Builders of small assembly machines often have to pick up a light part, turn it over or end for end, and set it down. They now bolt a gripper to a separate rotary actuator, which makes a long stack with air tubes that twist at every turn. They need one compact pneumatic rotary gripper, bought from a catalogue and ready to run, with speed control on all four air lines. It also needs a signal at each end of the turn and one for the grip. It comes with a pair of simple jaws that the user may replace.

It runs on filtered air from the host's valves, indoors, at 5 to 60 °C. The maker is a pneumatics firm with general machining, moulding and assembly, and outside suppliers for castings, profiles, pressings, rubber, sintered parts, heat treatment, plating and standard components.

| Need | Target or limit |
|---|---|
| Volume | 2,000 a year |
| Works cost | under €150 |
| Size class | 10 mm gripper bore |
| Turn | 180°, each end adjustable by ±5° |
| Torque at 5 bar | 0.3 N m |
| Fastest turn | 90° in 0.07 s |
| Finger travel | 2 mm each |
| Force per finger at 5 bar | 17 N opening, 9 N closing |
| Pull on one finger, along the long axis | 58 N |
| Payload | 0.11 kg |
| Air | 2.5 to 7 bar |
| Mass, complete | 420 g |
| Size, without tubes and leads | 135 long, 50 wide, 75 high (mm) |
| Mounting, both ends | spigot 37 h9; four M4, 6 deep, on a 34 mm square |
| Mounting, sides | two M4 23 mm apart; 3 H9 hole and slot 11 mm apart |
| Jaw seats | fingers 4 × 5 mm, 11.2 mm apart closed; two M2.5 at 5.7 mm pitch |
| Air and signals | M5 ports, 4 mm tube; 24 V DC two-wire |

The designer's answer:

**What 7 bar does to a small gripper**

Torque and force are rated at 5 bar, but every part in the air must stand 7 bar. A 10 mm piston then pushes 0.7 × 78.5 = 55 N. The payload weighs only 1.1 N, so air pressure, seal drag and the blows at the ends of the turn size the parts.

Seal drag hardly falls with pressure. The weakest case for turning is therefore 2.5 bar, and the strongest case for the structure is 7 bar.

**The cylinder goes inside the bearings**

One choice is a rotary actuator with a complete gripper in front. That adds about 15 mm of cylinder and 3 mm of floor to a length of 120 mm. The result is about 138 mm, past the 135 mm limit, and the gripper's tubes still swing.

Instead, the rotating head has a 15 mm shank that runs through the fixed body, and the cylinder is bored into this shank. Two bought 15 × 21 × 4 bearings carry it, with centres 20.7 mm apart. Three soft O-rings in the body enclose two air zones round the shank, one for opening and one for closing. No tube or cable crosses the turning joint.

**A vane turns it**

A rack on a pinion of 5 mm radius needs 0.3 / 0.005 = 60 N, so at least a 12.4 mm bore at 5 bar. Its travel for 180° is 15.7 mm. Rack, two 5 mm piston heads, travel and two 4 mm covers come to 49 mm across, and the stop screws would pass the 50 mm limit. A smaller pinion shortens this, but it needs a larger bore and still leaves two toothed parts to pay for.

A single vane needs no gears and fits behind the body. The chamber is 26 mm across and 12.6 mm long, and the hub is 9 mm. At 5 bar it gives 0.5 × 12.6 × (13² − 4.5²) / 2 = 469 N mm. The chamber's rounded corners take off about 11, which leaves 0.46 N m. Greased seals should take about 0.15 N m, of which the swivel rings take 0.08. That leaves about 0.31 N m. At 2.5 bar only about 0.08 N m remains.

The housing halves close metal to metal on the end of a lip, so no air passes the vane at the joint. At 7 bar the air parts them with at most 0.7 × π/4 × 30.6² = 515 N. Four M3 screws at 0.6 N m clamp with about 1,000 N each. A 0.5 mm orifice in each rotation port limits the speed.

**The stops belong to the fingers' side**

A forked guide on the vane shaft drives a dog on the stopper lever, which is screwed and pinned to the shank. The fork tolerates small misalignment between the two shafts. The lever's ear meets two M4 bolts 12.25 mm from the axis. Because ear and shank are locked together, the fork's 0.1 mm clearance does not shift the fingers at the stops. Five degrees takes 12.25 × tan 5° = 1.07 mm, about one and a half turns of a bolt.

At 7 bar the vane's full 0.64 N m loads the ear with only 52 N, so the blows decide the material: hardened 42CrMo4. The fork guide is clamped on the shaft's flat with about 1,200 N. The flat is 3 mm wide, so it would lift at 1,200 × 1.5 = 1,800 N mm, well above 640.

**Two levers close the fingers**

At 5 bar the piston gives 39 N outward and 25 N inward, where the rod takes some of its area. A 45° wedge with greased friction of 0.10 to 0.15 would pass on some 74 to 82% of that. After seal drag it would open with 13.5 to 15 N a finger, short of the 17 N, and a slimmer wedge gains force only with a longer stroke.

Two L-shaped levers on hardened pins lose less. Their arms are 7.5 mm to the piston and 7 mm to the finger. With about 2.7 N of seal drag, closing gives (25.3 − 2.7) / 2 × 7.5 / 7 = 12.1 N a finger before pivot friction. Opening gives 19.6 N in the same way. At a greased friction of 0.15 the pivots, loaded with 27 N, and the levers' two sliding ends, loaded with 18 and 20 N, take 0.15 × (27 + 18 + 20) × 1.25 / 7 = 1.7 N, which leaves 17.9 N. An 8 mm arm would save 0.3 mm of piston stroke but open with only 15.8 N, short of the 17 N. A recess under the ball guide makes room for the rod's end and the levers. A slim profile seal on the piston keeps the drag low.

Each finger rolls on twelve 1.5 mm balls in arched raceways. The 58 N pull puts 4.8 N on a ball if shared equally, or 6.8 N on each 45° contact. Guide and fingers are 420 stainless, hardened and then ground in the raceways.

**Profiles, bars and small mouldings**

The €150 aim speaks against milling the body from a solid block. Body and vane housings are sawn from 6063 extrusions, which give the square outside, and in the body also the undercut switch channel, without cutting. Turning, drilling and a little milling finish them. They are anodised, and the vane chamber is polished for its seals.

The head is turned from 6061 bar, the piston and its bolt from 303 stainless, and the rod cover from brass. Milled 303 jaws have V-notches that close to a square of about 8 mm.

Barrier, cap, magnet lever and switch mounts are small enough for simple moulds at 2,000 a year. The barrier is glass-filled PBT, cap and magnet lever are acetal for their snaps, and the switch mounts are PA6. Rubber is moulded directly on vane and barrier.

**Switches, air and wires stay on the frame**

A magnet on the rear end of the vane shaft passes one switch at each end of the turn. A ring magnet on the piston looks the same at every angle, so a fixed switch in the body's channel can read the grip. A second track is free for another.

Bearings, O-rings, profile seals, pins, magnets, switches and meter-out speed controllers are bought. All four ports and all three leads leave upward.

**Order of assembly and service**

Piston, rod cover, levers and ball guide are built into the head, and this cartridge slides into the body from the front. The stopper lever closes it in from behind. Its ring is ground to the measured stack for 0.05 mm of end float, so the screws never squeeze the bearings.

The vane unit is built separately, clocked by one dowel and held by four screws reached from the rear. Magnet lever and cap follow, then stop bolts, jaws, switches and controllers. The cap pulls off, and jaws, switches and controllers come off without opening the air motor.

**Check against the brief**

- Volume: suits profiles, bar work and simple moulds. Cost: not costed; the extrusions, small mouldings and bought bearings serve it, but the €150 must be checked against quotes before release.
- Bore: met, 10 mm. Turn: met, 180° with ±5° at each end.
- Torque: about 0.31 N m by estimate; to be tested. Speed: to be tested, once the blow on ear, bolts and fork clamp has been worked out.
- Finger travel: met, 2 mm each, with a little overtravel.
- Finger force: about 12.1 N closing before pivot friction, and 17.9 N opening after it, by estimate; both to be tested. If opening falls short, the levers' 7 mm arm must be shortened.
- Pull of 58 N: to be tested.
- Payload: met for a slow lift. At 2.5 bar each finger closes with about 4.9 N after pivot friction; friction of 0.2 then holds about 2 N against 1.1 N. Fast turns are to be tested.
- Air range and temperature: to be tested, above all turning at 2.5 bar.
- Mass: met, 370 g by estimate against 420 g.
- Size: met, 119.7 long, about 43 wide and 66.6 high against 135, 50 and 75; the open jaws' sweep adds under 1 mm.
- Mounting, jaw seats and ports: met as given, with 37 mm spigots, M4 on 34 mm, side holes 23 and 11 mm apart, fingers 11.2 mm apart and M5 ports.
- Signals: three two-wire switches are fitted; whether the piston's magnet trips its switch, about 10 mm away, is to be tested.

I see five weak spots, and all stay open. Seal drag takes a third of what the vane gives at 5 bar and two thirds at 2.5 bar; if tests find more, the swivel rings need less squeeze or the chamber more length. Grinding each stopper lever to its unit costs assembly time, which the costing must include. Nothing but trapped air and friction holds the grip when the supply fails, and a falling part can hit a setter's hand. The manual warns of this and calls for a pilot-operated check valve with hand release in the host's closing line wherever a part could fall on someone; its holding time against leaks at the swivel rings is to be tested, and release waits until the manual gives it. The open jaw tips are only 4.8 mm apart, so thicker bars enter the notches endwise; the buyer must be asked whether that suits. Also, the open jaws' screw heads sweep to the level of the body's underside or slightly below it, so a mounting plate there must end behind them.

design.py (build123d, millimetres) builds the pieces and their assembly, and ends with product, the parts list, where each made piece names the folder of its shop programs. Its other words: bodies: what moves as one, the first standing still; joins: how the copies of a body hold; joints: a tree, each at 0 in the pose drawn; flexible: thin and springy; stops: copies that meet at the end of a range; loops: pins that close a linkage; cables: drawn only; order: each copy with the way it comes from, and how far; show: about six seconds of the product at work; along: threaded on before the wire is fixed; yearly: how many are made in a year; spec: the ratings, loads, sizes and flows of such a product; drives: what moves each axis; tools: tool points with their payload. Part 1 of 3:

FILE: design.py
"""Pneumatic rotary gripper: a single-vane air motor turns a 10 mm parallel gripper through 180 degrees."""
import math

from build123d import *


# Pieces on the long axis have z along it toward the fingers, y toward the port face and x toward the far flank.
# A station (..._AT) is a distance along that axis from the main body's rear face.

# Threads and holes
TAPS = {1.2: (0.25, 0.95), 1.6: (0.35, 1.25), 2.5: (0.45, 2.05), 3: (0.5, 2.5), 4: (0.7, 3.3), 5: (0.8, 4.2)}  # pitch, tap drill
CAP_HEADS = {1.6: (3, 1.6, 1.5), 2.5: (4.5, 2.5, 2), 3: (5.5, 3, 2.5)}  # ISO 4762: head, its height, key
DRILL_POINT = 140
MOUTH = 0.2  # chamfer at the mouth of a tapped or reamed hole
LEAD_IN = 0.3
M3_CLEAR, M3_SINK = 3.4, 5.8
DRAFT = 0.7
PIN_PRESS, PIN_ROOM = 0.02, 0.6  # a pressed pin is this much larger than its reamed hole; a blind hole this much deeper than its pin

# Main body
BODY, BODY_L, BODY_CORNER = 41, 35, 2.6
RELIEF_W, RELIEF_DEEP = 13.4, 0.5
SPIGOT_D, SPIGOT_L, SPIGOT_EDGE = 37, 2.5, 0.5  # mounting spigot 37 h9
END_PITCH, MOUNT_M, MOUNT_DEEP = 34, 4, 6  # mounting holes M4 on a 34 square
FLANK_AT, FLANK_PITCH = 23.5, 23
LOCATE_D, LOCATE_AT, LOCATE_DEEP = 3, 21.6, 4  # locating hole and slot 3 H9
SLOT_AT, SLOT_L, SLOT_DEEP = 10.6, 5, 3
THROUGH_D, THROUGH_AT, THROUGH_PITCH, THROUGH_SINK, THROUGH_SINK_DEEP = 4.5, 17, 33, 8, 2.5
CHANNEL_MOUTH, CHANNEL_W, CHANNEL_LIP_Y, CHANNEL_FLOOR_Y = 14, 16, 18.5, 12.9
TRACK_X, TRACK_W, TRACK_DEEP = 4, 4.4, 1.2  # tracks for the gripper switches
CAVITY_D, CAVITY_L = 32, 12.5  # room for the stopper lever
SWIVEL_BORE, SWIVEL_GROOVE_D, SEAL_GROOVE_W = 15.3, 17.35, 2  # three O-rings shut in two air zones round the shank; they are squeezed by 12%, and are soft to keep the drag low
SWIVEL_SEALS_AT = (18.9, 26.1, 31.5)
GALLERY_D, GALLERIES_AT = 16.4, (22.5, 28.8)  # a shallow groove carries the air round each zone
PORT_M, PORT_DEEP = 5, 4.8  # air ports M5 x 0.8
GRIP_PORTS = ((-11.2, 28.5), (11.2, 24))  # x and station: close, open
CROSS_WAYS = ((0, 29), (4, 23.5))  # y and station of each port's cross drilling
AIR_WAY, PLUG_D, PLUG_SEAT, PLUG_DEEP = 1.6, 2, 1.9, 2.3
STOP_X, STOP_AT, STOP_M, STOP_L = 12.25, 9.9, 4, 23.4
UNIT_SCREW_X, UNIT_SCREW_Y, UNIT_SCREW_L, UNIT_TAP_DEEP = 17.3, 10.75, 18, 7.2
AXIS_H = BODY / 2

# Bearings: bore, outside, width, inner ring's outside, outer ring's inside
MAIN_BEARING = (15, 21, 4, 17.2, 18.8)
SHAFT_BEARING = (5, 8, 2.5, 6.2, 6.9)
MAIN_RELIEF_D, SHAFT_RELIEF_D, RELIEF_L = 18.6, 6.8, 0.3
REAR_BEARING_AT = 12.8
HEAD_AT = BODY_L + SPIGOT_L
FRONT_BEARING_AT = HEAD_AT - MAIN_BEARING[2]

# Vane unit, measured from the middle of its chamber
VANE_AT = -12
HOUSING, HOUSING_CORNER = 40, 2.4
LAND_D, SEAM = 39, 0.3  # outside this circle the halves show a seam
LAND_GAP = 0.1  # inside it the rear half's face stands back, so that the halves bear on the lip alone
FRONT_L, PILOT_D, PILOT_L = -VANE_AT, CAVITY_D - 0.04, 1
REAR_L, REAR_SPIGOT_L = 15.5, 2
CHAMBER_D, CHAMBER_HALF, CHAMBER_R = 26, 6.3, 2
LIP_D, LIP_L, LIP_PLAY = 28, 2.2, 0.04  # the lip's end closes metal to metal on the floor of its recess, so no air gets round vane or barrier
CHAMBER_EASE = 0.05  # the seals' round corners lead them in over this eased edge; a chamfer would let air pass under them
GLAND_D, GLAND_MOUTH, GLAND_END, SHAFT_HOLE = 8.8, 9, 9.3, 5.4
CLAMP_CIRCLE, CLAMP_ANGLES, CLAMP_SEAT, CLAMP_L, CLAMP_TAP_DEEP = 35.2, (50, 130, 230, 310), 7.5, 12, 5.2  # the screws clear notches and ports
UNIT_PIN_D, UNIT_PIN_L, UNIT_PIN_REAR, UNIT_PIN_HOLE, UNIT_PIN = 3, 20, 3.5, 3.1, (16.5, -16.5)  # one dowel clocks both halves and the main body
NOTCH_R, NOTCH_FLAT = 3.1, 11.4
TURN_PORT_X, TURN_PORT_Z, ORIFICE, ORIFICE_DEEP = 5.5, 5.5, 0.5, 9.6
WELL_D, WELL_X, WELL_Z, WELL_DEEP = 7, 10, -10.5, 27.5
SCALLOP_D, SCALLOP_W, SCALLOP_Y, SCALLOP_SHIFT = 6.6, 2, 11.2, 0.65  # two in each well catch the holder's barbs
RECESS_D, RECESS_Z, SNAP_GROOVE_D, SNAP_GROOVE_W = 31.7, -14.8, 32.7, 1.55
GASKET_CORD, GASKET_GROOVE_D, GASKET_GROOVE_DEEP = 1, 30.6, 0.8  # an O-ring round the lip, squeezed by a fifth

# Vane shaft and barrier, from the same middle
SHAFT_D, SHAFT_FRONT, SHAFT_REAR, SHAFT_FLAT_Y, FRONT_FLAT_L, REAR_FLAT_L = 5, 19.2, -22.2, 2, 5.8, 7.3
SHAFT_FLOAT = 0.16  # more than the two seats and the ground shoulders can stray together; the vane's lips centre the shaft in it
COLLAR_D, COLLAR_END, COLLAR_RAMP, HUB_D, HUB_HALF = 6.1, GLAND_END - SHAFT_FLOAT / 2, 0.5, 9, 6.1
BLADE_T, BLADE_R, BLADE_HALF, BLADE_ROOT, BLADE_HOLE, BLADE_HOLE_Y = 3, 11.6, 4.9, 3, 2.5, 9
SQUEEZE, LIP_W, SKIN = 0.2, 0.8, 0.8  # the rubber lips of vane and barrier are squeezed by an eighth of the rubber's depth
SEAL_RING_END, SHAFT_SEAL_Z = 7.05, 8
BACKUP_D, BACKUP_BORE, BACKUP_T = 8.7, 6.2, 0.5  # keeps the O-ring off the bearing's shield
BARRIER_W, BARRIER_PLAY, BARRIER_INNER, BARRIER_GROOVE, BARRIER_SLOT, BULGE = 7.8, 0.1, 4.8, 1.6, 2, 0.6
PEG_D, PEG_X, PEG_Y, PEG_L, PEG_HOLE, PEG_HOLE_DEEP = 2.2, 2.5, 8.7, 1.5, 2.35, 1.7

# Stopper lever, measured from the face that bears on the shank
STOPPER_AT = 11.8
DISC_D, DISC_REAR, DISC_FRONT, DISC_RING_D, DISC_RING_BORE = 20, -4, 0.4, 17, 15.1
END_FLOAT = 0.05  # the lever's ring is ground to the measured stack of body, bearings and shank, so that the screws never squeeze the bearings
DISC_RING_L = REAR_BEARING_AT - STOPPER_AT - END_FLOAT
EAR_W, EAR_R, EAR_ROOT = 4, 14.6, 1.5
DOG_W, DOG_IN, DOG_OUT, DOG_END, DOG_LEAD = 4, 5, 9, -8.4, 0.5  # dog and fork are both chamfered, and find each other from 8 degrees apart
STOPPER_CIRCLE, STOPPER_SEAT, STOPPER_SCREW_L, STOPPER_TAP_DEEP = 10, -1.3, 6, 5.5
CLOCK_PIN_D, CLOCK_PIN_L, CLOCK_PIN_Y, CLOCK_PIN_IN, CLOCK_HOLE = 3, 6, -5.2, 3.4, 3.03

# Stopper guide and retainer: a fork, clamped on the shaft's flat by the retainer, drives the lever's dog
CLAMP_GAP = 0.1  # the retainer bears on the flat alone; its screws, at 0.3 N m, clamp with 1200 N, and the flat would lift at 1.8 N m
DRIVER_AT, DRIVER_T, DRIVER_W, DRIVER_SHOULDER_Y, DRIVER_SEAT = VANE_AT + SHAFT_FRONT - FRONT_FLAT_L, FRONT_FLAT_L, 14.4, -4.5, SHAFT_D + 0.04
DRIVER_FACE_Y, DRIVER_SEAT_Y = SHAFT_FLAT_Y - CLAMP_GAP, (DRIVER_SEAT - SHAFT_D) / 2  # the shaft lies on the seat's bottom
FORK_W, FORK_END_Y, FORK_SLOT, FORK_SLOT_Y, FORK_FLOOR, FORK_R = 9, -9.5, DOG_W + 0.1, -3.4, 1.5, 1.5
RETAINER_T, RETAINER_PITCH, RETAINER_HOLE, RETAINER_SCREW_L, RETAINER_TAP_DEEP = 2.5, 9.2, 2.7, 6, 4.2

# Head, measured from the shoulder on the front bearing
HEAD_D, HEAD_L, HEAD_EDGE, HEAD_STEP_D, HEAD_STEP = 31, 17.5, 0.5, 17, 0.5
SHANK_D, SHANK_L, WAIST_D, WAIST_FROM, WAIST_TO = 15, HEAD_AT - STOPPER_AT, 14.7, -20.2, -4.5  # the shank, with the cylinder in it
BORE, BORE_FLOOR, WELL_BORE, WELL_FLOOR = 10, -18.3, 4.5, -24.2
COVER_BORE, COVER_SEAT, COVER_L = 11, -3.3, 5.8
COVER_SEAL_Z, COVER_GROOVE_D, COVER_GROOVE_W = 1, 12.5, 1.4
CLIP_GROOVE_D, CLIP_GROOVE_W, CLIP_T = 11.4, 1.1, 1
AIR_HOLE, AIR_HOLES_Z = 1, (-15.6, -8.2)
GUIDE_SEAT, GUIDE_PLAY, GUIDE_LEAD = 12, 0.04, 0.4
POCKET_W, POCKET_L, POCKET_FLOOR, POCKET_R = 4.1, 26.4, 4.3, 1.6
PIVOT_D, PIVOT_L, PIVOT_Y, PIVOT_Z = 2.5, 20, 7.5, 9
SIDE_SINK, PIVOT_SINK_X, JACK_SINK_X, JACK_Z, JACK_M, JACK_L = 4, 9.5, 12.2, 14.6, 2.5, 4  # on the far side
TICKS, LONG_TICK_EVERY, TICK_FROM, TICK_TO, LONG_TICK_TO, TICK_W, TICK_VEE = 72, 9, 1.6, 4.7, 5.7, 0.3, 60  # a tick every 5 degrees, engraved as a vee from the nearest of four sides

# Piston, measured from its rear face, and the rod cover
PISTON_D, PISTON_L, PISTON_GROOVE_D, PISTON_GROOVE_W, PISTON_LAND, PISTON_RAMP = 9.92, 3.6, 6.5, 1.6, 0.7, 0.6  # the ramp on its front edge keeps the front air hole open at the stroke's end
PISTON_SEAL_Z = PISTON_LAND + PISTON_GROOVE_W / 2
PISTON_SEAL_W, PISTON_SEAL_FOOT, CREST_W, CREST_SQUEEZE = 1.4, 0.7, 0.7, 0.1  # a slim pneumatic seal, whose narrow crest takes little of the piston's force
PISTON_STEP_D, PISTON_STEP_END, ROD_D, ROD_END = 7, 8, 5.96, 24.03  # the step lets the bumper squash by 0.4 at most
SHUT_OVER, OPEN_OVER = 0.3, 0.2  # the piston runs on past the fingers' nominal ends and takes up the levers' play: the gap is 10.5 to 11.2 closed, 15.2 to 17.4 open
ROD_SLOT_W, ROD_SLOT_DEEP, CENTRE_PIN_D, CENTRE_PIN_L, CENTRE_PIN_Z = 1.9, 5.3, 2.5, 6, 21.985
PISTON_TAP_DEEP = 5.6
RING_MAGNET = (9, 5, 2)
BOLT_HEAD_D, BOLT_HEAD_L, BOLT_STOP_D, BOLT_STOP_L, BOLT_KEY, BOLT_KEY_DEEP = 9, 1.3, 6.5, 0.93 - SHUT_OVER, 2.5, 2
BOLT_SOCKET, BOLT_DRILL_DEEP = BOLT_KEY + 0.04, BOLT_KEY_DEEP + 0.4
BOLT_SHOULDER_D, BOLT_SHOULDER_L, BOLT_RELIEF_D, BOLT_RELIEF_L, BOLT_L = 4.9, 1.9, 2.3, 1, 6.7
BUMPER_D, BUMPER_BORE, BUMPER_L = 9, PISTON_STEP_D - 0.1, 5 - OPEN_OVER
COVER_D, COVER_HOLE, CUP_D, CUP_L, CUP_GROOVE_Z, CUP_GROOVE_W = 10.96, 6, 9, 2.3, 1, 2.6

# Finger levers, measured from the pivot: x outward, y toward the fingers
LEVER_T, LEVER_HUB_D, LEVER_HUB_T, LEVER_HOLE = 1.8, 4.8, 4, PIVOT_D + 0.05
LEVER_ARM, LEVER_TIP_D, LEVER_NECK, LEVER_ROOT_X = 7, 2.4, 1.3, 1.8  # an arm of 8 would open the fingers with less than 17 N
LEVER_FORK_L, LEVER_FORK_W, LEVER_SLOT, LEVER_SLOT_X, LEVER_LAP_X, LEVER_LAP_Z, LEVER_R = 8.5, 4.6, CENTRE_PIN_D + 0.1, 7, 4, 0.05, 0.8

# Guide, fingers and jaws
GUIDE_W, GUIDE_L, GUIDE_T, GUIDE_END_W, GUIDE_CORNER = 16, 29, 6, 10.8, 1.4
WAY_W, WAY_FLOOR, WAY_EDGE, WINDOW_D, VENT_W, VENT_DEEP = 6.2, 2.8, 0.4, 6, 6, 0.25
FORK_ROOM_D, FORK_ROOM = 10, 1.4  # a recess under the guide, open to its windows, clears the rod's end and the levers' forks when the bumper is squashed
BALL_D, BALL_X, BALL_Z, BALLS = 1.5, 2.8, 4.55, 6  # a row of balls on each side of a finger, picked from grades 0.002 apart to take out the play
RACE_R, RACE_ANGLE, RACE_MOUTH = 0.8, 45, 1.9  # each raceway is a gothic arch that hugs the balls, with a lead-in at its ends
# The end balls bear 2.0 GPa at the closing grip, 2.7 GPa gripping outward at 7 bar and 2.2 GPa at 0.53 N m of roll; steel of 55 HRC dents from 3.8 GPa
GUIDE_SCREW_X, GUIDE_SCREW_Y, GUIDE_SCREW_L, GUIDE_HOLE, GUIDE_SINK, GUIDE_SINK_DEEP, GUIDE_TAP_DEEP = 5.9, 10, 8, 1.8, 3.2, 1.8, 4.5
DOWEL_D, DOWEL_L, DOWEL_IN, DOWEL_HOLE, DOWELS = 2, 5, 3, 2.1, ((-GUIDE_SCREW_X, 4.5), (GUIDE_SCREW_X, -4.5))
FINGER_GAP, FINGER_TRAVEL = 11.2, 2
FINGER_W, FINGER_T, FINGER_L, FINGER_ROOT, FINGER_LIFT, FINGER_EDGE = 5, 4, 16, 1, 3.2, 0.3
SLIDER_IN, SLIDER_OUT, SLIDER_H = -6, 4.4, 3.7
FINGER_M, FINGER_HOLES_Z = 2.5, (7.3, 13)  # attachment holes M2.5 at 5.7 pitch
SOCKET_W, SOCKET_L, SOCKET_DEEP, SOCKET_R = 2.5, LEVER_TIP_D + 0.1, 2.8, 0.5  # takes the lever's tip
KEEPER_T, KEEPER_TIP, KEEPER_HOLE, KEEPER_X, KEEPER_Z, KEEPER_M, KEEPER_SCREW_L, KEEPER_TAP_DEEP = 0.5, 3.5, 1.3, 1.2, 2.4, 1.2, 2, 2
JAW_AT, JAW_L, JAW_BACK, JAW_ARM_L, JAW_GAP, JAW_CORNER = 57.2, 25, 5.5, 13, 0.8, 4.8
JAW_VEE_Z, JAW_VEE_HALF, JAW_VEE_DEEP, JAW_RELIEF_W = 19.2, 5.4, 4.9, 1.5
JAW_HOLE, JAW_SCREW_L, WASHER_T = 2.7, 10, 0.6

# Magnet lever, under the cap
FLAG_AT, FLAG_HUB_D, FLAG_L, FLAG_BORE, FLAG_BORE_DEEP, FLAG_VENT = -27.2, 8.6, 8.2, 5.15, 7, 2.5
FLAG_BOSS_W, FLAG_BOSS_Y, FLAG_SCREW_Z, FLAG_SCREW_L, INSERT_D, INSERT_L, FLAG_SCREW_HOLE = 8, 8.3, -4.4, 6, 5, 4, 4.2
FLAG_FLAT_Y = SHAFT_FLAT_Y + 0.1  # the insert is moulded in against the bore's flat, with the boss's wall behind it
FLAG_ARM_W, FLAG_ARM_L, MAGNET_D, MAGNET_L, MAGNET_Y, MAGNET_Z, MAGNET_WALL, MAGNET_PLAY = 2, 7, 4, 5, -9.7, -3.2, 1, 0.1
CLIP_SLIT, CLIP_ROOT_Z, CLIP_BARB, CLIP_BARB_W, CLIP_BARB_Z = 1, -6, 0.45, 2.4, -2.05  # the pocket's outer wall is a sprung tongue, whose barb holds the magnet down

# Rear cap
CAP_D, CAP_TOP_D, CAP_L, CAP_SKIRT, CAP_WALL, CAP_EDGE = 31.5, 28.5, 10.7, 2.7, 1.4, 1.2
CAP_SLIT_X, CAP_SLIT_W, CAP_SLIT_L, CAP_TURN = 2.5, 1, 6.4, -37
BARB, BARB_RAMP, BARB_L, BARB_W = 0.5, 0.75, 1.65, 3.4  # two opposite tabs have a barb, ramped both ways: the cap pulls off, more lightly when they are pinched

# Switches and their mounts; on the port face z is up and x runs toward the fingers
RAIL_FROM, RAIL_TO, RAIL_PLAY, RAIL_H, TONGUE_Z, TRAY_TO, TRAY_T = 1.1, 34.4, 0.15, 6.1, 3.3, 12.4, 1
WINDOW_FROM, WINDOW_LIP_FROM, WINDOW_TO, WINDOW_W, WINDOW_LIP_Z = 2.6, 14.5, 32, 5.8, 4.3
POINTER_AT, POINTER_L, POINTER_DEEP = 33.8, 2, 0.2  # the index that the head's scale is read against
SWITCH_D, SWITCH_RIB, SWITCH_LIFT, LEAD_D = 4, 2.8, 0.15, 2.9
GRIP_SWITCH_AT, GRIP_SWITCH_L, GRIP_SWITCH_TOP, GRIP_LEAD_X, GRIP_BOSS_H, GRIP_SCREW_X = 11.5, 20, 2.1, 5.5, 5, 17.8
SADDLE_L, SADDLE_W, SADDLE_DOWN, SADDLE_TOP_W, SADDLE_TOP, SADDLE_HOLE, SADDLE_GAP, SADDLE_LEAD = 5.2, 5.6, 0.9, 4.2, 0.9, 2.7, SWITCH_D + 0.15, 0.5
LAMP_X, LAMP_L, LAMP_W, LAMP_DEEP = 10.3, 3, 1.7, 0.2
TURN_SWITCH_L, TURN_SWITCH_TOP = 22, 2.9
CASE_D, CASE_FOOT_D, CASE_L, CASE_GRIP_L, CASE_FLOOR, CASE_BORE, CASE_DRAFT = 7.06, 6.8, 17.8, 2.8, 1.2, 4.15, 0.55
PLUG_BAND_D, PLUG_BAND_L, PLUG_HEAD_D, PLUG_L, PLUG_HOLE, PLUG_SLIT = 6.8, 2.8, 6.2, 6.5, 3.2, 2.6
TAB_W, TAB_T, TAB_L, TAB_BARB, TAB_CREST, TAB_RAMP = 2.4, 0.8, 5.2, 0.45, 3.9, 0.35  # two sprung tabs reach down beside the switch; their barbs are ramped for a straight pull
SLEEVE_D, SLEEVE_L = 4.2, 20

# Speed controllers: M5 stud, socket for 4 mm tube
STUD_L, STUD_D, VALVE_D, VALVE_FOOT, VALVE_WAY, TUBE_D, NEEDLE_D = 3.5, 6, 9.6, 1, 2, 4, 2.6
ELBOW_TOP, ELBOW_HEX_TOP, ELBOW_NUT_Z, ELBOW_KNOB_Z, ELBOW_H = 12.6, 15.2, 19, 21, 24.6
ELBOW_AXIS, ELBOW_SOCKET_D, ELBOW_SOCKET_FROM, ELBOW_REACH = 8, 9.3, 5.9, 16.5
SWIVEL_TOP, SWIVEL_HEX_TOP, SWIVEL_NUT_Z, SWIVEL_KNOB_Z, SWIVEL_H = 13.6, 17.2, 18.8, 22.2, 25.6
SWIVEL_AXIS, SWIVEL_D, SWIVEL_FROM, SWIVEL_SOCKET_X, SWIVEL_REACH = 8.7, 8.8, 5.7, 11.1, 17.4
PANEL_W, PANEL_H, PANEL_Z, PANEL_DEEP = 4.6, 3.4, 8.3, 0.4
ELBOW_NECK, ELBOW_NECK_EDGE, CRIMP_W, CRIMP_DEEP = 6, 1.2, 0.4, 0.4
PORT_WASHER_D, PORT_WASHER_T = 7.8, 0.5
COLLAR_OUT, COLLAR_T, KNOB_STEM, SWIVEL_NECK_D, SWIVEL_NECK_L = 1.9, 1.1, 2, 5, 2

# The linkage with the fingers closed
SWING = math.asin(FINGER_TRAVEL / 2 / LEVER_ARM)
STROKE = 2 * PIVOT_Y * math.tan(SWING)
PISTON_ENDS = (-SHUT_OVER, STROKE + OPEN_OVER)
LEVER_ENDS = [math.atan((end - STROKE / 2) / PIVOT_Y) for end in PISTON_ENDS]
PIVOT_AT, GUIDE_AT = HEAD_AT + PIVOT_Z, HEAD_AT + GUIDE_SEAT
CENTRE_PIN_AT = PIVOT_AT - STROKE / 2
PISTON_AT = CENTRE_PIN_AT - CENTRE_PIN_Z
FINGER_Y, FINGER_AT = (FINGER_GAP + FINGER_T) / 2, GUIDE_AT + FINGER_LIFT
SOCKET_Y = PIVOT_Y - FINGER_TRAVEL / 2 - FINGER_Y
RACE_Z = BALL_Z - FINGER_LIFT
JAW_FACE_Y = JAW_GAP / 2 - FINGER_Y - FINGER_T / 2
JAW_HOLES_Z = [FINGER_AT + z - JAW_AT for z in FINGER_HOLES_Z]

LOW, HIGH = (Align.CENTER, Align.CENTER, Align.MIN), (Align.CENTER, Align.CENTER, Align.MAX)
SIDES = (-1, 1)
UP, DOWN, FAR, NEAR, BACK = (-90, 0, 0), (90, 0, 0), (0, 90, 0), (0, -90, 0), (180, 0, 0)  # turn +z to +y, -y, +x, -x, -z
FLANK = {-1: NEAR, 1: FAR}


def four(x, y):
    return [(a * x, b * y) for a in SIDES for b in SIDES]


def on_circle(d, angles):
    return [(d / 2 * math.cos(math.radians(a)), d / 2 * math.sin(math.radians(a))) for a in angles]


END_HOLES, UNIT_SCREWS = four(END_PITCH / 2, END_PITCH / 2), four(UNIT_SCREW_X, UNIT_SCREW_Y)
CLAMP_SCREWS, STOPPER_SCREWS = on_circle(CLAMP_CIRCLE, CLAMP_ANGLES), on_circle(STOPPER_CIRCLE, (90, 210, 330))
GUIDE_SCREWS = four(GUIDE_SCREW_X, GUIDE_SCREW_Y)


def point_length(d):
    return d / 2 / math.tan(math.radians(DRILL_POINT / 2))


def drill_depth(m, depth):
    """Depth of the tap drill's full diameter under a thread of that depth."""
    return depth + 1.6 * TAPS[m][0]


def outline(points, plane=Plane.XY):
    """A face through (u, v) points; a third number rounds that corner."""
    with BuildSketch() as face:
        with BuildLine():
            Polyline([p[:2] for p in points], close=True)
        make_face()
        for u, v, radius in (p for p in points if len(p) > 2):
            fillet(face.vertices().sort_by_distance((u, v, 0))[0], radius)
    return plane * face.sketch.face()


def mirrored(half):
    """A symmetric outline from its half on the +u side."""
    return [*half, *[(-p[0], *p[1:]) for p in reversed(half) if p[0]]]


def turned(points):
    """A solid of revolution about z from (radius, z) points."""
    return Solid.revolve(outline(points, Plane.XZ), 360, Axis.Z)


def drilled(d, depth, mouth=0):
    """A blind hole down from z = 0, with the drill's point."""
    rim = [(d / 2 + mouth, 0), (d / 2, -mouth)] if mouth else [(d / 2, 0)]
    return turned([(0, 0), *rim, (d / 2, -depth), (0, -depth - point_length(d))])


def tapped(m, depth, mouth=MOUTH):
    """A blind tapped hole down from z = 0."""
    core, deep = TAPS[m][1], drill_depth(m, depth)
    rim = [(m / 2 + mouth, 0), (m / 2, -mouth)] if mouth else [(m / 2, 0)]
    return turned([(0, 0), *rim, (m / 2, -depth), (core / 2, -depth), (core / 2, -deep), (0, -deep - point_length(core))])


def groove(bore, d, z, width):
    """The four corners of a groove in a bore or on a shaft, in rising z."""
    return [(bore / 2, z - width / 2), (d / 2, z - width / 2), (d / 2, z + width / 2), (bore / 2, z + width / 2)]


def body_section():
    a, b, r, c = BODY / 2, BODY / 2 - RELIEF_DEEP, RELIEF_W / 2, BODY / 2 - BODY_CORNER
    floor, track = CHANNEL_FLOOR_Y, CHANNEL_FLOOR_Y - TRACK_DEEP
    return mirrored([(r, -b), (r + RELIEF_DEEP, -a), (c, -a), (a, -c), (a, -r - RELIEF_DEEP), (b, -r), (b, r), (a, r + RELIEF_DEEP), (a, c), (c, a),
                     (CHANNEL_MOUTH / 2, a), (CHANNEL_MOUTH / 2, CHANNEL_LIP_Y), (CHANNEL_W / 2, CHANNEL_LIP_Y), (CHANNEL_W / 2, floor),
                     (TRACK_X + TRACK_W / 2, floor), (TRACK_X + TRACK_W / 2, track), (TRACK_X - TRACK_W / 2, track), (TRACK_X - TRACK_W / 2, floor)])


def make_main_body():
    seat, rear, front = MAIN_BEARING[1] / 2, REAR_BEARING_AT + MAIN_BEARING[2], FRONT_BEARING_AT
    grooves = sorted([(z, SWIVEL_GROOVE_D) for z in SWIVEL_SEALS_AT] + [(z, GALLERY_D) for z in GALLERIES_AT])
    bore = [(0, 0), (CAVITY_D / 2 + LEAD_IN, 0), (CAVITY_D / 2, LEAD_IN), (CAVITY_D / 2, CAVITY_L), (seat + LEAD_IN, CAVITY_L), (seat, CAVITY_L + LEAD_IN), (seat, rear),
            (MAIN_RELIEF_D / 2, rear), (MAIN_RELIEF_D / 2, rear + RELIEF_L), (SWIVEL_BORE / 2, rear + RELIEF_L),
            *[p for z, d in grooves for p in groove(SWIVEL_BORE, d, z, SEAL_GROOVE_W)],
            (SWIVEL_BORE / 2, front - RELIEF_L), (MAIN_RELIEF_D / 2, front - RELIEF_L), (MAIN_RELIEF_D / 2, front), (seat, front), (seat, HEAD_AT - LEAD_IN), (seat + LEAD_IN, HEAD_AT), (0, HEAD_AT)]
    spigot = [(SPIGOT_D / 2, BODY_L), (BODY, BODY_L), (BODY, HEAD_AT), (SPIGOT_D / 2 - SPIGOT_EDGE, HEAD_AT), (SPIGOT_D / 2, HEAD_AT - SPIGOT_EDGE)]
    sunk = BODY / 2 - RELIEF_DEEP
    with BuildPart() as body:
        extrude(outline(body_section()), HEAD_AT, dir=(0, 0, 1))
        add([turned(bore), turned(spigot)], mode=Mode.SUBTRACT)
        # mounting holes of the front end, the flanks and the port face
        with Locations([(x, y, BODY_L) for x, y in END_HOLES], [Location((x, y, FLANK_AT), FLANK[x / abs(x)]) for x, y in four(BODY / 2, FLANK_PITCH / 2)]):
            add(tapped(MOUNT_M, MOUNT_DEEP), mode=Mode.SUBTRACT)
        with Locations([Location((s * THROUGH_PITCH / 2, BODY / 2, THROUGH_AT), UP) for s in SIDES]):
            CounterBoreHole(THROUGH_D / 2, THROUGH_SINK / 2, THROUGH_SINK_DEEP, BODY)
        for normal in (Vector(-1, 0, 0), Vector(1, 0, 0), Vector(0, -1, 0)):
            side = Plane(normal * sunk, x_dir=(0, 0, 1), z_dir=normal)
            with Locations(side * Pos(LOCATE_AT, 0)):
                add(drilled(LOCATE_D, LOCATE_DEEP, MOUTH), mode=Mode.SUBTRACT)
            with BuildSketch(side):
                with Locations((SLOT_AT, 0)):
                    SlotOverall(SLOT_L, LOCATE_D)
            extrude(amount=-SLOT_DEEP, mode=Mode.SUBTRACT)
        # the vane unit's screws and dowel, and the stop bolts
        with Locations([Location((x, y, 0), BACK) for x, y in UNIT_SCREWS]):
            add(tapped(3, UNIT_TAP_DEEP), mode=Mode.SUBTRACT)
        with Locations(Location((*UNIT_PIN, 0), BACK)):
            add(drilled(UNIT_PIN_HOLE, UNIT_PIN_L - UNIT_PIN_REAR - FRONT_L + PIN_ROOM, MOUTH), mode=Mode.SUBTRACT)
        with Locations([Location((s * STOP_X, BODY / 2, STOP_AT), UP) for s in SIDES]):
            add(drilled(STOP_M, BODY / 2, MOUTH), mode=Mode.SUBTRACT)
        # each grip port drops to a cross drilling, which a ball plugs
        for s, (x, z), (y, cross) in zip(SIDES, GRIP_PORTS, CROSS_WAYS):
            with Locations(Location((x, BODY / 2, z), UP)):
                add([tapped(PORT_M, PORT_DEEP), drilled(AIR_WAY, BODY / 2 - y + AIR_WAY / 2)], mode=Mode.SUBTRACT)
            with Locations(Location((s * sunk, y, cross), FLANK[s])):
                add([drilled(PLUG_SEAT, PLUG_DEEP, MOUTH), drilled(AIR_WAY, sunk - y)], mode=Mode.SUBTRACT)
    return body.part


def housing_section(notched):
    a, c = HOUSING / 2, HOUSING / 2 - HOUSING_CORNER
    run, rise = a - UNIT_SCREW_X, UNIT_SCREW_Y - NOTCH_FLAT / 2
    slope = math.atan2(rise, run) - math.asin(NOTCH_R / math.hypot(run, rise))  # the notch's slanted side is tangent to its round end
    top = UNIT_SCREW_Y + NOTCH_R
    notch = [(a, NOTCH_FLAT / 2), (UNIT_SCREW_X - NOTCH_R / math.tan(slope / 2), top, NOTCH_R), (a, top)] if notched else []
    quarter = [*notch, (a, c), (c, a)]
    return mirrored([*[(p[0], -p[1], *p[2:]) for p in reversed(quarter)], *quarter])


def housing_bore(end):
    """Chamber, gland and bearing seat of a housing half, from the chamber's corner out to z = end."""
    seat, floor = SHAFT_BEARING[1] / 2, GLAND_END + SHAFT_BEARING[2]
    return [(CHAMBER_D / 2, CHAMBER_HALF, CHAMBER_R), (GLAND_MOUTH / 2, CHAMBER_HALF), (GLAND_D / 2, CHAMBER_HALF + LEAD_IN), (GLAND_D / 2, GLAND_END),
            (seat + MOUTH, GLAND_END), (seat, GLAND_END + MOUTH), (seat, floor), (SHAFT_RELIEF_D / 2, floor), (SHAFT_RELIEF_D / 2, floor + RELIEF_L),
            (SHAFT_HOLE / 2, floor + RELIEF_L), (SHAFT_HOLE / 2, end), (0, end)]


def front_bore():
    return [(CHAMBER_D / 2 + CHAMBER_EASE, -LIP_L), (CHAMBER_D / 2, LEAD_IN - LIP_L), *housing_bore(FRONT_L + PILOT_L)]


def rear_bore(end):
    """The gasket's groove and the recess for the lip, then the rear half's part of the chamber."""
    return [(GASKET_GROOVE_D / 2, -LAND_GAP), (GASKET_GROOVE_D / 2, -GASKET_GROOVE_DEEP), (LIP_D / 2, -GASKET_GROOVE_DEEP), (LIP_D / 2, -LIP_L),
            (CHAMBER_D / 2 + CHAMBER_EASE, -LIP_L), (CHAMBER_D / 2, -LIP_L - LEAD_IN), *[(p[0], -p[1], *p[2:]) for p in housing_bore(-end)]]


def make_front_housing():
    end, lip = FRONT_L + PILOT_L, (LIP_D - LIP_PLAY) / 2
    with BuildPart() as housing:
        extrude(outline(housing_section(False)), FRONT_L, dir=(0, 0, 1))
        add(turned([(0, -LIP_L), (lip - LEAD_IN, -LIP_L), (lip, LEAD_IN - LIP_L), (lip, 0), (0, 0)]))
        add(turned([(0, FRONT_L), (PILOT_D / 2, FRONT_L), (PILOT_D / 2, end - LEAD_IN), (PILOT_D / 2 - LEAD_IN, end), (0, end)]))
        add(turned([(0, -LIP_L), *front_bore()]), mode=Mode.SUBTRACT)
        with Locations([(x, y, end) for x, y in CLAMP_SCREWS]):
            CounterBoreHole(M3_CLEAR / 2, M3_SINK / 2, end - CLAMP_SEAT, end)
        with Locations([(x, y, FRONT_L) for x, y in UNIT_SCREWS]):
            Hole(M3_CLEAR / 2, FRONT_L)
        with Locations((*UNIT_PIN, FRONT_L)):
            CounterSinkHole((UNIT_PIN_D - PIN_PRESS) / 2, (UNIT_PIN_D - PIN_PRESS) / 2 + MOUTH, FRONT_L, 90)
        with Locations([Location((s * PEG_X, PEG_Y, CHAMBER_HALF), BACK) for s in SIDES]):
            CounterSinkHole(PEG_HOLE / 2, PEG_HOLE / 2 + MOUTH, PEG_HOLE_DEEP, 90)
        with Locations([Location((s * TURN_PORT_X, HOUSING / 2, TURN_PORT_Z), UP) for s in SIDES]):  # the orifice limits the speed to about 0.07 s for 90 degrees
            add([tapped(PORT_M, PORT_DEEP), drilled(ORIFICE, ORIFICE_DEEP)], mode=Mode.SUBTRACT)
    return housing.part


def make_rear_housing():
    end, snap = -REAR_L - REAR_SPIGOT_L, RECESS_Z - SNAP_GROOVE_W
    seam = [(0, 0), (0, -LAND_GAP), (LAND_D / 2, -LAND_GAP), (LAND_D / 2, -SEAM), (HOUSING, -SEAM), (HOUSING, 0)]
    spigot = [(SPIGOT_D / 2, -REAR_L), (HOUSING, -REAR_L), (HOUSING, end), (SPIGOT_D / 2 - SPIGOT_EDGE, end), (SPIGOT_D / 2, end + SPIGOT_EDGE)]
    recess = [(0, RECESS_Z), (SNAP_GROOVE_D / 2, RECESS_Z), (SNAP_GROOVE_D / 2, snap), (RECESS_D / 2, snap), (RECESS_D / 2, end + LEAD_IN), (RECESS_D / 2 + LEAD_IN, end), (0, end)]
    with BuildPart() as housing:
        extrude(outline(housing_section(True)), -end, dir=(0, 0, -1))
        add([turned([(0, -LAND_GAP), *rear_bore(end)]), turned(seam), turned(spigot), turned(recess)], mode=Mode.SUBTRACT)
        with Locations([(x, y, -LAND_GAP) for x, y in CLAMP_SCREWS]):
            add(tapped(3, CLAMP_TAP_DEEP - LAND_GAP), mode=Mode.SUBTRACT)
        with Locations((*UNIT_PIN, -SEAM)):
            add(drilled(UNIT_PIN_HOLE, UNIT_PIN_REAR - SEAM + PIN_ROOM, MOUTH), mode=Mode.SUBTRACT)
        with Locations([Location((x, y, -REAR_L), BACK) for x, y in END_HOLES]):
            add(tapped(MOUNT_M, MOUNT_DEEP), mode=Mode.SUBTRACT)
        with Locations([(s * PEG_X, PEG_Y, -CHAMBER_HALF) for s in SIDES]):
            CounterSinkHole(PEG_HOLE / 2, PEG_HOLE / 2 + MOUTH, PEG_HOLE_DEEP, 90)
        with Locations([Location((s * WELL_X, HOUSING / 2, WELL_Z), UP) for s in SIDES]):  # wells for the rotation switches
            CounterSinkHole(WELL_D / 2, WELL_D / 2 + MOUTH, WELL_DEEP, 90)
        with Locations([Location((x, SCALLOP_Y, WELL_Z + shift), UP) for x, shift in four(WELL_X, SCALLOP_SHIFT)]):
            Cylinder(SCALLOP_D / 2, SCALLOP_W, mode=Mode.SUBTRACT)
    return housing.part


def blade_section():
    """Hub and blade, seen along the shaft."""
    with BuildSketch() as section:
        Circle(HUB_D / 2)
        Rectangle(BLADE_T, BLADE_R + 1, align=(Align.CENTER, Align.MAX))
        fillet(section.vertices().filter_by(lambda v: -HUB_D / 2 < v.Y < -1), BLADE_ROOT)
    return section.sketch.face()


def shaft_profile(stock=0):
    """With that stock for grinding on journals, shoulders and collars."""
    r, collar, end = SHAFT_D / 2 + stock, COLLAR_D / 2 + stock, COLLAR_END + stock
    steps = [(BLADE_R, BLADE_HALF), (HUB_D / 2, BLADE_HALF), (HUB_D / 2, HUB_HALF), (collar, HUB_HALF), (collar, end - COLLAR_RAMP), (collar - MOUTH, end), (r, end)]
    return [(0, SHAFT_REAR), (SHAFT_D / 2 - LEAD_IN, SHAFT_REAR), (r, SHAFT_REAR + LEAD_IN), *[(a, -z) for a, z in reversed(steps)],
            *steps, (r, SHAFT_FRONT - LEAD_IN), (SHAFT_D / 2 - LEAD_IN, SHAFT_FRONT), (0, SHAFT_FRONT)]


def make_vane_shaft():
    with BuildPart() as shaft:
        add(turned(shaft_profile()))
        extrude(blade_section(), -SHAFT_REAR, both=True, mode=Mode.INTERSECT)
        for z, length in ((SHAFT_FRONT, FRONT_FLAT_L), (SHAFT_REAR, REAR_FLAT_L)):
            with Locations((0, SHAFT_FLAT_Y, z)):
                Box(SHAFT_D, SHAFT_D, 2 * length, align=(Align.CENTER, Align.MIN, Align.CENTER), mode=Mode.SUBTRACT)
        with Locations(Location((0, -BLADE_HOLE_Y, 0), FAR)):  # keys the rubber
            Hole(BLADE_HOLE / 2, BLADE_T)
    return shaft.part


def chamber_ring(inner, grow):
    """The chamber as a solid ring from that radius out, larger by grow on its three walls."""
    r, z = CHAMBER_D / 2 + grow, CHAMBER_HALF + grow
    return turned([(inner, -z), (r, -z, CHAMBER_R + grow), (r, z, CHAMBER_R + grow), (inner, z)])


def make_vane_seal():
    """Rubber moulded on the blade: a skin, a lip round three sides, and a ring at each end of the hub.
    The rings are flush with the hub, so the barrier's lip meets no step; their tapered noses lead them into the glands."""
    lip, skin, shaft = chamber_ring(COLLAR_D / 2, SQUEEZE), chamber_ring(COLLAR_D / 2, -BULGE), make_vane_shaft()
    ring = [(0, HUB_HALF), (HUB_D / 2, HUB_HALF), (HUB_D / 2, SEAL_RING_END - LEAD_IN), (HUB_D / 2 - LEAD_IN, SEAL_RING_END), (0, SEAL_RING_END)]
    root = math.sqrt((HUB_D / 2 + BLADE_ROOT) ** 2 - (BLADE_T / 2 + BLADE_ROOT) ** 2)
    with BuildPart() as seal:
        add(lip & Box(LIP_W, CHAMBER_D, CHAMBER_D, align=(Align.CENTER, Align.MAX, Align.CENTER), mode=Mode.PRIVATE))
        add(skin & Box(BLADE_T + 2 * SKIN, CHAMBER_D, CHAMBER_D, align=(Align.CENTER, Align.MAX, Align.CENTER), mode=Mode.PRIVATE))
        Box(HUB_D, 2 * root, 2 * BLADE_HALF, mode=Mode.SUBTRACT)  # the skin ends square, where the blade's root begins
        add([turned([(r, s * z) for r, z in ring]) for s in SIDES])
        add(shaft, mode=Mode.SUBTRACT)
    return seal.part


def make_backup_ring():
    return tube(BACKUP_D, BACKUP_BORE, BACKUP_T)


def make_barrier():
    half, outer = CHAMBER_HALF - BARRIER_PLAY, CHAMBER_D / 2 - BARRIER_PLAY
    lean = half * math.tan(math.radians(DRAFT))
    ring = turned([(BARRIER_INNER, 0), (BARRIER_INNER + lean, -half), (outer - lean, -half, CHAMBER_R), (outer, 0), (outer - lean, half, CHAMBER_R), (BARRIER_INNER + lean, half)])
    web_in, web_out, web_half = HUB_D / 2 + BARRIER_GROOVE, CHAMBER_D / 2 - BARRIER_GROOVE, CHAMBER_HALF - BARRIER_GROOVE
    lobe = [(BARRIER_SLOT / 2, 0), (BARRIER_SLOT / 2 + lean, -half), (BARRIER_W / 2 - lean, -half), (BARRIER_W / 2, 0), (BARRIER_W / 2 - lean, half), (BARRIER_SLOT / 2 + lean, half)]
    web = [(web_in, 0), (web_in + lean, -web_half), (web_out - lean, -web_half), (web_out, 0), (web_out - lean, web_half), (web_in + lean, web_half)]
    with BuildPart() as barrier:
        for s in SIDES:
            extrude(outline([(s * x, z) for x, z in lobe], Plane.XZ), CHAMBER_D, dir=(0, 1, 0))
        add(ring, mode=Mode.INTERSECT)
        extrude(outline(web, Plane.YZ), PEG_X, both=True)
        with Locations([(s * PEG_X, PEG_Y, 0) for s in SIDES]):
            Cylinder(PEG_D / 2, 2 * (half + PEG_L))
        chamfer(barrier.edges().filter_by(lambda e: abs(e.center().Z) > half + PEG_L - MOUTH), LEAD_IN)
    return barrier.part


def make_barrier_seal():
    """A rubber frame moulded into the barrier's groove; its lip presses on hub, bore and both end walls, with room to bulge beside it."""
    lip, bed, barrier = chamber_ring(HUB_D / 2 - SQUEEZE, SQUEEZE), chamber_ring(HUB_D / 2 + BULGE, -BULGE), make_barrier()
    with BuildPart() as seal:
        for frame, width in ((lip, LIP_W), (bed, PEG_X)):
            add(frame & Box(width, CHAMBER_D, CHAMBER_D, align=(Align.CENTER, Align.MIN, Align.CENTER), mode=Mode.PRIVATE))
        add(barrier, mode=Mode.SUBTRACT)
    return seal.part


def stopper_outline():
    with BuildSketch() as plan:
        Circle(DISC_D / 2)
        Rectangle(EAR_W, EAR_R, align=(Align.CENTER, Align.MAX))
        fillet(plan.vertices().filter_by(lambda v: -DISC_D / 2 < v.Y < -1), EAR_ROOT)
    return plan.sketch.face()


def make_stopper_lever():
    with BuildPart() as lever:
        extrude(Pos(0, 0, DISC_REAR) * stopper_outline(), DISC_FRONT - DISC_REAR, dir=(0, 0, 1))
        Cylinder(DISC_RING_D / 2, DISC_RING_L, align=LOW)  # stands behind the rear bearing's inner ring
        Cylinder(DISC_RING_BORE / 2, DISC_RING_L, align=LOW, mode=Mode.SUBTRACT)
        with Locations((0, -(DOG_IN + DOG_OUT) / 2, DISC_REAR)):
            Box(DOG_W, DOG_OUT - DOG_IN, DISC_REAR - DOG_END, align=HIGH)
        chamfer(lever.faces().sort_by(Axis.Z)[0].edges(), DOG_LEAD)
        with Locations([Location((x, y, DISC_REAR), BACK) for x, y in STOPPER_SCREWS]):
            CounterBoreHole(M3_CLEAR / 2, M3_SINK / 2, STOPPER_SEAT - DISC_REAR, -DISC_REAR)
        with Locations((0, CLOCK_PIN_Y, 0)):
            add(drilled(CLOCK_HOLE, CLOCK_PIN_L - CLOCK_PIN_IN + PIN_ROOM, MOUTH), mode=Mode.SUBTRACT)
    return lever.part


def driver_outline():
    slant = (DRIVER_W - FORK_W) / 2
    return mirrored([(FORK_W / 2, FORK_END_Y), (FORK_W / 2, DRIVER_SHOULDER_Y - slant, 2), (DRIVER_W / 2, DRIVER_SHOULDER_Y), (DRIVER_W / 2, DRIVER_FACE_Y)])


def make_stopper_guide():
    with BuildPart() as guide:
        with BuildSketch():
            add(outline(driver_outline()))
            SlotCenterPoint((0, SHAFT_D), (0, DRIVER_SEAT_Y), DRIVER_SEAT, mode=Mode.SUBTRACT)
        extrude(amount=DRIVER_T)
        with BuildSketch(Plane.XY.offset(FORK_FLOOR)):
            with Locations((0, FORK_SLOT_Y)):
                RectangleRounded(FORK_SLOT, -FORK_END_Y, FORK_R, align=(Align.CENTER, Align.MAX))
        extrude(amount=DRIVER_T, mode=Mode.SUBTRACT)
        with BuildSketch(Plane.XY.offset(DRIVER_T)):  # the fork's lead-in
            with Locations((0, FORK_SLOT_Y + DOG_LEAD)):
                RectangleRounded(FORK_SLOT + 2 * DOG_LEAD, -FORK_END_Y, FORK_R + DOG_LEAD, align=(Align.CENTER, Align.MAX))
        extrude(amount=-DOG_LEAD, taper=45, mode=Mode.SUBTRACT)
        with Locations([Location((s * RETAINER_PITCH / 2, DRIVER_FACE_Y, DRIVER_T / 2), UP) for s in SIDES]):
            add(tapped(2.5, RETAINER_TAP_DEEP), mode=Mode.SUBTRACT)
    return guide.part


def make_lever_retainer():
    with BuildPart() as plate:
        with BuildSketch():
            RectangleRounded(DRIVER_W, DRIVER_T, 1.5)
            with GridLocations(RETAINER_PITCH, 1, 2, 1):
                Circle(RETAINER_HOLE / 2, mode=Mode.SUBTRACT)
        extrude(amount=RETAINER_T)
    return plate.part


def make_adjustment_bolt():
    """The tip is at z = 0."""
    with BuildPart() as bolt:
        Cylinder(STOP_M / 2, STOP_L, align=LOW)
        chamfer(bolt.edges().filter_by(GeomType.CIRCLE), 0.45)
        with BuildSketch(Plane.XY.offset(STOP_L)):
            RegularPolygon(STOP_M / 4, 6, major_radius=False)
        extrude(amount=-STOP_M / 2, mode=Mode.SUBTRACT)
    return bolt.part


def head_outside():
    r, w, ramp = SHANK_D / 2, WAIST_D / 2, 0.5
    return [(r - LEAD_IN, -SHANK_L), (r, 2 * LEAD_IN - SHANK_L), (r, WAIST_FROM - ramp), (w, WAIST_FROM), (w, WAIST_TO), (r, WAIST_TO + ramp), (r, 0), (HEAD_STEP_D / 2, 0),
            (HEAD_STEP_D / 2 + HEAD_STEP, HEAD_STEP), (HEAD_D / 2 - HEAD_EDGE, HEAD_STEP), (HEAD_D / 2, HEAD_STEP + HEAD_EDGE), (HEAD_D / 2, HEAD_L - HEAD_EDGE), (HEAD_D / 2 - HEAD_EDGE, HEAD_L)]


def tick_cut(k):
    """How far tick k lies from the nearest of the four sides, in degrees, and the depth at which its vee is TICK_W wide."""
    slant = (360 * k / TICKS + 45) % 90 - 45
    return slant, TICK_W / sum(math.tan(math.radians(TICK_VEE / 2 + s * slant)) for s in SIDES)


def tick(k):
    (slant, deep), spread = tick_cut(k), 2 * TICK_W * math.tan(math.radians(TICK_VEE / 2))
    vee = Rot(0, 0, 360 * k / TICKS) * Pos(HEAD_D / 2 - deep, 0, TICK_FROM) * Rot(0, 0, -slant) * outline([(0, 0), (2 * TICK_W, -spread), (2 * TICK_W, spread)])
    return Solid.extrude(vee, (0, 0, (TICK_TO if k % LONG_TICK_EVERY else LONG_TICK_TO) - TICK_FROM))

def make_head():
    bore = [(0, WELL_FLOOR), (WELL_BORE / 2, WELL_FLOOR), (WELL_BORE / 2, BORE_FLOOR), (BORE / 2, BORE_FLOOR), (BORE / 2, COVER_SEAT - 0.6), (BORE / 2 + MOUTH, COVER_SEAT), (COVER_BORE / 2, COVER_SEAT),
            *groove(COVER_BORE, COVER_GROOVE_D, COVER_SEAL_Z, COVER_GROOVE_W), *groove(COVER_BORE, CLIP_GROOVE_D, COVER_SEAT + COVER_L + CLIP_GROOVE_W / 2, CLIP_GROOVE_W),
            (COVER_BORE / 2, GUIDE_SEAT - LEAD_IN), (COVER_BORE / 2 + LEAD_IN, GUIDE_SEAT), (COVER_BORE / 2 + LEAD_IN, HEAD_L), (0, HEAD_L)]
    wall = (GUIDE_W + GUIDE_PLAY) / 2
    seat = mirrored([(wall, GUIDE_SEAT), (wall, HEAD_L - GUIDE_LEAD), (wall + GUIDE_LEAD, HEAD_L)])
    with BuildPart() as head:
        add(turned([(0, -SHANK_L), *head_outside(), (0, HEAD_L)]))
        add(turned(bore), mode=Mode.SUBTRACT)
        # seat of the guide, and the pocket for the levers
        extrude(outline(seat, Plane.XZ), HEAD_D, both=True, mode=Mode.SUBTRACT)
        with BuildSketch(Plane.XY.offset(POCKET_FLOOR)):
            RectangleRounded(POCKET_W, POCKET_L, POCKET_R)
        extrude(amount=HEAD_L, mode=Mode.SUBTRACT)
        with Locations([(x, y, GUIDE_SEAT) for x, y in GUIDE_SCREWS]):
            add(tapped(1.6, GUIDE_TAP_DEEP), mode=Mode.SUBTRACT)
        with Locations([(x, y, GUIDE_SEAT) for x, y in DOWELS]):
            add(drilled(DOWEL_D, DOWEL_IN + PIN_ROOM, MOUTH), mode=Mode.SUBTRACT)
        # pivots, and set screws that push the guide against the near wall
        for s in SIDES:
            with Locations(Location((HEAD_D / 2, s * PIVOT_Y, PIVOT_Z), FAR)):
                CounterBoreHole((PIVOT_D - PIN_PRESS) / 2, SIDE_SINK / 2, HEAD_D / 2 - PIVOT_SINK_X, HEAD_D)
            with Locations(Location((HEAD_D / 2, s * PIVOT_Y, JACK_Z), FAR)):
                CounterBoreHole(JACK_M / 2, SIDE_SINK / 2, HEAD_D / 2 - JACK_SINK_X, HEAD_D / 2)
        # air holes into both ends of the cylinder
        with Locations([Location((0, BORE / 2 + 1, z), UP) for z in AIR_HOLES_Z]):
            Hole(AIR_HOLE / 2, 2)
        # screws and pin of the stopper lever
        with Locations([Location((x, y, -SHANK_L), BACK) for x, y in STOPPER_SCREWS]):
            add(tapped(3, STOPPER_TAP_DEEP), mode=Mode.SUBTRACT)
        with Locations(Location((0, CLOCK_PIN_Y, -SHANK_L), BACK)):
            add(drilled(CLOCK_PIN_D - PIN_PRESS, CLOCK_PIN_IN + PIN_ROOM, MOUTH), mode=Mode.SUBTRACT)
        add([tick(k) for k in range(TICKS)], mode=Mode.SUBTRACT)
    return head.part


def piston_profile(stock=0):
    """With that stock for grinding on the rod."""
    r, rod = PISTON_D / 2, ROD_D / 2 + stock
    return [(r - MOUTH, 0), (r, MOUTH), *groove(PISTON_D, PISTON_GROOVE_D, PISTON_SEAL_Z, PISTON_GROOVE_W), (r, PISTON_L - PISTON_RAMP), (r - MOUTH, PISTON_L),
            (PISTON_STEP_D / 2, PISTON_L), (PISTON_STEP_D / 2, PISTON_STEP_END - MOUTH), (PISTON_STEP_D / 2 - MOUTH, PISTON_STEP_END), (rod, PISTON_STEP_END), (rod, ROD_END - 0.5), (ROD_D / 2 - LEAD_IN, ROD_END)]


def make_piston():
    with BuildPart() as piston:
        add(turned([(0, 0), *piston_profile(), (0, ROD_END)]))
        with Locations(Rot(*BACK)):
            add(tapped(3, PISTON_TAP_DEEP), mode=Mode.SUBTRACT)
        with Locations((0, 0, ROD_END)):
            Box(ROD_SLOT_W, PISTON_D, ROD_SLOT_DEEP, align=HIGH, mode=Mode.SUBTRACT)
        with Locations(Location((0, 0, CENTRE_PIN_Z), FAR)):
            Hole((CENTRE_PIN_D - PIN_PRESS) / 2, ROD_D)
    return piston.part


def bolt_profile():
    """The head bears on the magnet at z = 0."""
    end, relief = -BOLT_HEAD_L - BOLT_STOP_L, BOLT_SHOULDER_L + BOLT_RELIEF_L
    return [(BOLT_STOP_D / 2 - MOUTH, end), (BOLT_STOP_D / 2, end + MOUTH), (BOLT_STOP_D / 2, -BOLT_HEAD_L), (BOLT_HEAD_D / 2 - MOUTH, -BOLT_HEAD_L), (BOLT_HEAD_D / 2, MOUTH - BOLT_HEAD_L), (BOLT_HEAD_D / 2, 0),
            (BOLT_SHOULDER_D / 2, 0), (BOLT_SHOULDER_D / 2, BOLT_SHOULDER_L), (BOLT_RELIEF_D / 2, BOLT_SHOULDER_L), (BOLT_RELIEF_D / 2, relief), (1.5, relief), (1.5, BOLT_L - 0.35), (BOLT_RELIEF_D / 2, BOLT_L)]


def make_piston_bolt():
    end = -BOLT_HEAD_L - BOLT_STOP_L
    with BuildPart() as bolt:
        add(turned([(0, end), *bolt_profile(), (0, BOLT_L)]))
        with Locations(Location((0, 0, end), BACK)):
            add(drilled(BOLT_KEY, BOLT_DRILL_DEEP), mode=Mode.SUBTRACT)
        with BuildSketch(Plane.XY.offset(end)):
            RegularPolygon(BOLT_SOCKET / 2, 6, major_radius=False)
        extrude(amount=BOLT_KEY_DEEP, mode=Mode.SUBTRACT)
    return bolt.part


def tube(outside, bore, length):
    with BuildPart() as piece:
        with BuildSketch():
            Circle(outside / 2)
            Circle(bore / 2, mode=Mode.SUBTRACT)
        extrude(amount=length)
    return piece.part


def make_bumper():
    return tube(BUMPER_D, BUMPER_BORE, BUMPER_L)


def make_rod_cover():
    r, hole = COVER_D / 2, COVER_HOLE / 2
    with BuildPart() as cover:
        revolve(outline([(r - MOUTH, COVER_L), (r, COVER_L - MOUTH), (r, 0.5), (r - 0.15, 0), (hole + MOUTH, 0), (hole, MOUTH),
                         *groove(COVER_HOLE, CUP_D, CUP_GROOVE_Z + CUP_GROOVE_W / 2, CUP_GROOVE_W), (hole, COVER_L - MOUTH), (hole + MOUTH, COVER_L)], Plane.XZ), Axis.Z)
    return cover.part


def lever_outline():
    r, neck, tip = LEVER_HUB_D / 2, LEVER_NECK / 2, LEVER_TIP_D / 2
    throat = LEVER_ARM - math.sqrt(tip**2 - neck**2)
    with BuildSketch() as plan:
        with BuildLine():
            Polyline((-neck, throat), (-LEVER_ROOT_X, LEVER_FORK_W / 2), (-LEVER_FORK_L, LEVER_FORK_W / 2), (-LEVER_FORK_L, -LEVER_FORK_W / 2), (0, -r))
            heel = CenterArc((0, 0), r, -90, 107)
            Line(heel @ 1, (neck, throat))
            ThreePointArc((neck, throat), (0, LEVER_ARM + tip), (-neck, throat))
        make_face()
        for corner in ((-LEVER_ROOT_X, LEVER_FORK_W / 2, 0), (-neck, throat, 0), (neck, throat, 0)):
            fillet(plan.vertices().sort_by_distance(corner)[0], LEVER_R)
        SlotCenterPoint((-LEVER_FORK_L, 0), (-LEVER_SLOT_X, 0), LEVER_SLOT, mode=Mode.SUBTRACT)
    return plan.sketch.face()


def make_finger_lever():
    with BuildPart() as lever:
        extrude(lever_outline(), LEVER_T / 2, both=True)
        Cylinder(LEVER_HUB_D / 2 - MOUTH, LEVER_HUB_T)
        with Locations((-LEVER_LAP_X, 0, LEVER_LAP_Z)):  # the two forks lap on the centre pin
            Box(LEVER_FORK_L, 2 * LEVER_FORK_W, LEVER_T, align=(Align.MAX, Align.CENTER, Align.MAX), mode=Mode.SUBTRACT)
        Hole(LEVER_HOLE / 2)
    return lever.part


def guide_outline():
    w, l = GUIDE_W / 2, GUIDE_L / 2
    return mirrored([(GUIDE_END_W / 2, -l), (w, GUIDE_CORNER - l), (w, l - GUIDE_CORNER), (GUIDE_END_W / 2, l)])


def gothic_arch(side):
    """The section of a raceway on that side of a ball at the origin: two arcs, each of which touches the ball."""
    with BuildSketch() as arch:
        for s, mode in zip(SIDES, (Mode.ADD, Mode.INTERSECT)):
            with Locations(on_circle(side * (BALL_D - 2 * RACE_R), [s * RACE_ANGLE])):
                Circle(RACE_R, mode=mode)
    return Plane.XZ * arch.sketch.face()


def race_mouth():
    return turned([(0, 0), (RACE_MOUTH / 2, 0), (0, -RACE_MOUTH / 2)])


def make_guide():
    w = WAY_W / 2
    way = mirrored([(w, WAY_FLOOR), (w, GUIDE_T - WAY_EDGE), (w + WAY_EDGE, GUIDE_T)])
    with BuildPart() as guide:
        extrude(outline(guide_outline()), GUIDE_T, dir=(0, 0, 1))
        extrude(outline(way, Plane.XZ), GUIDE_L, both=True, mode=Mode.SUBTRACT)
        for s in SIDES:
            extrude(Pos(s * BALL_X, 0, BALL_Z) * gothic_arch(s), GUIDE_L, both=True, mode=Mode.SUBTRACT)
        with Locations([Location((x * BALL_X, s * GUIDE_L / 2, BALL_Z), way) for x in SIDES for s, way in zip(SIDES, (DOWN, UP))]):
            add(race_mouth(), mode=Mode.SUBTRACT)
        Box(VENT_W, 2 * GUIDE_L, 2 * VENT_DEEP, mode=Mode.SUBTRACT)
        Cylinder(FORK_ROOM_D / 2, FORK_ROOM, align=LOW, mode=Mode.SUBTRACT)
        with Locations([(0, s * PIVOT_Y, WAY_FLOOR) for s in SIDES]):
            Hole(WINDOW_D / 2, WAY_FLOOR)
        with Locations([(x, y, GUIDE_T) for x, y in GUIDE_SCREWS]):
            CounterBoreHole(GUIDE_HOLE / 2, GUIDE_SINK / 2, GUIDE_SINK_DEEP)
        with Locations([Location((x, y, 0), BACK) for x, y in DOWELS]):
            add(drilled(DOWEL_HOLE, DOWEL_L - DOWEL_IN + PIN_ROOM, MOUTH), mode=Mode.SUBTRACT)
    return guide.part


def finger_outline():
    t = FINGER_T / 2
    return [(SLIDER_IN, 0), (SLIDER_OUT, 0), (SLIDER_OUT, SLIDER_H), (t, SLIDER_H, FINGER_ROOT), (t, FINGER_L), (-t, FINGER_L), (-t, SLIDER_H, FINGER_ROOT), (SLIDER_IN, SLIDER_H)]
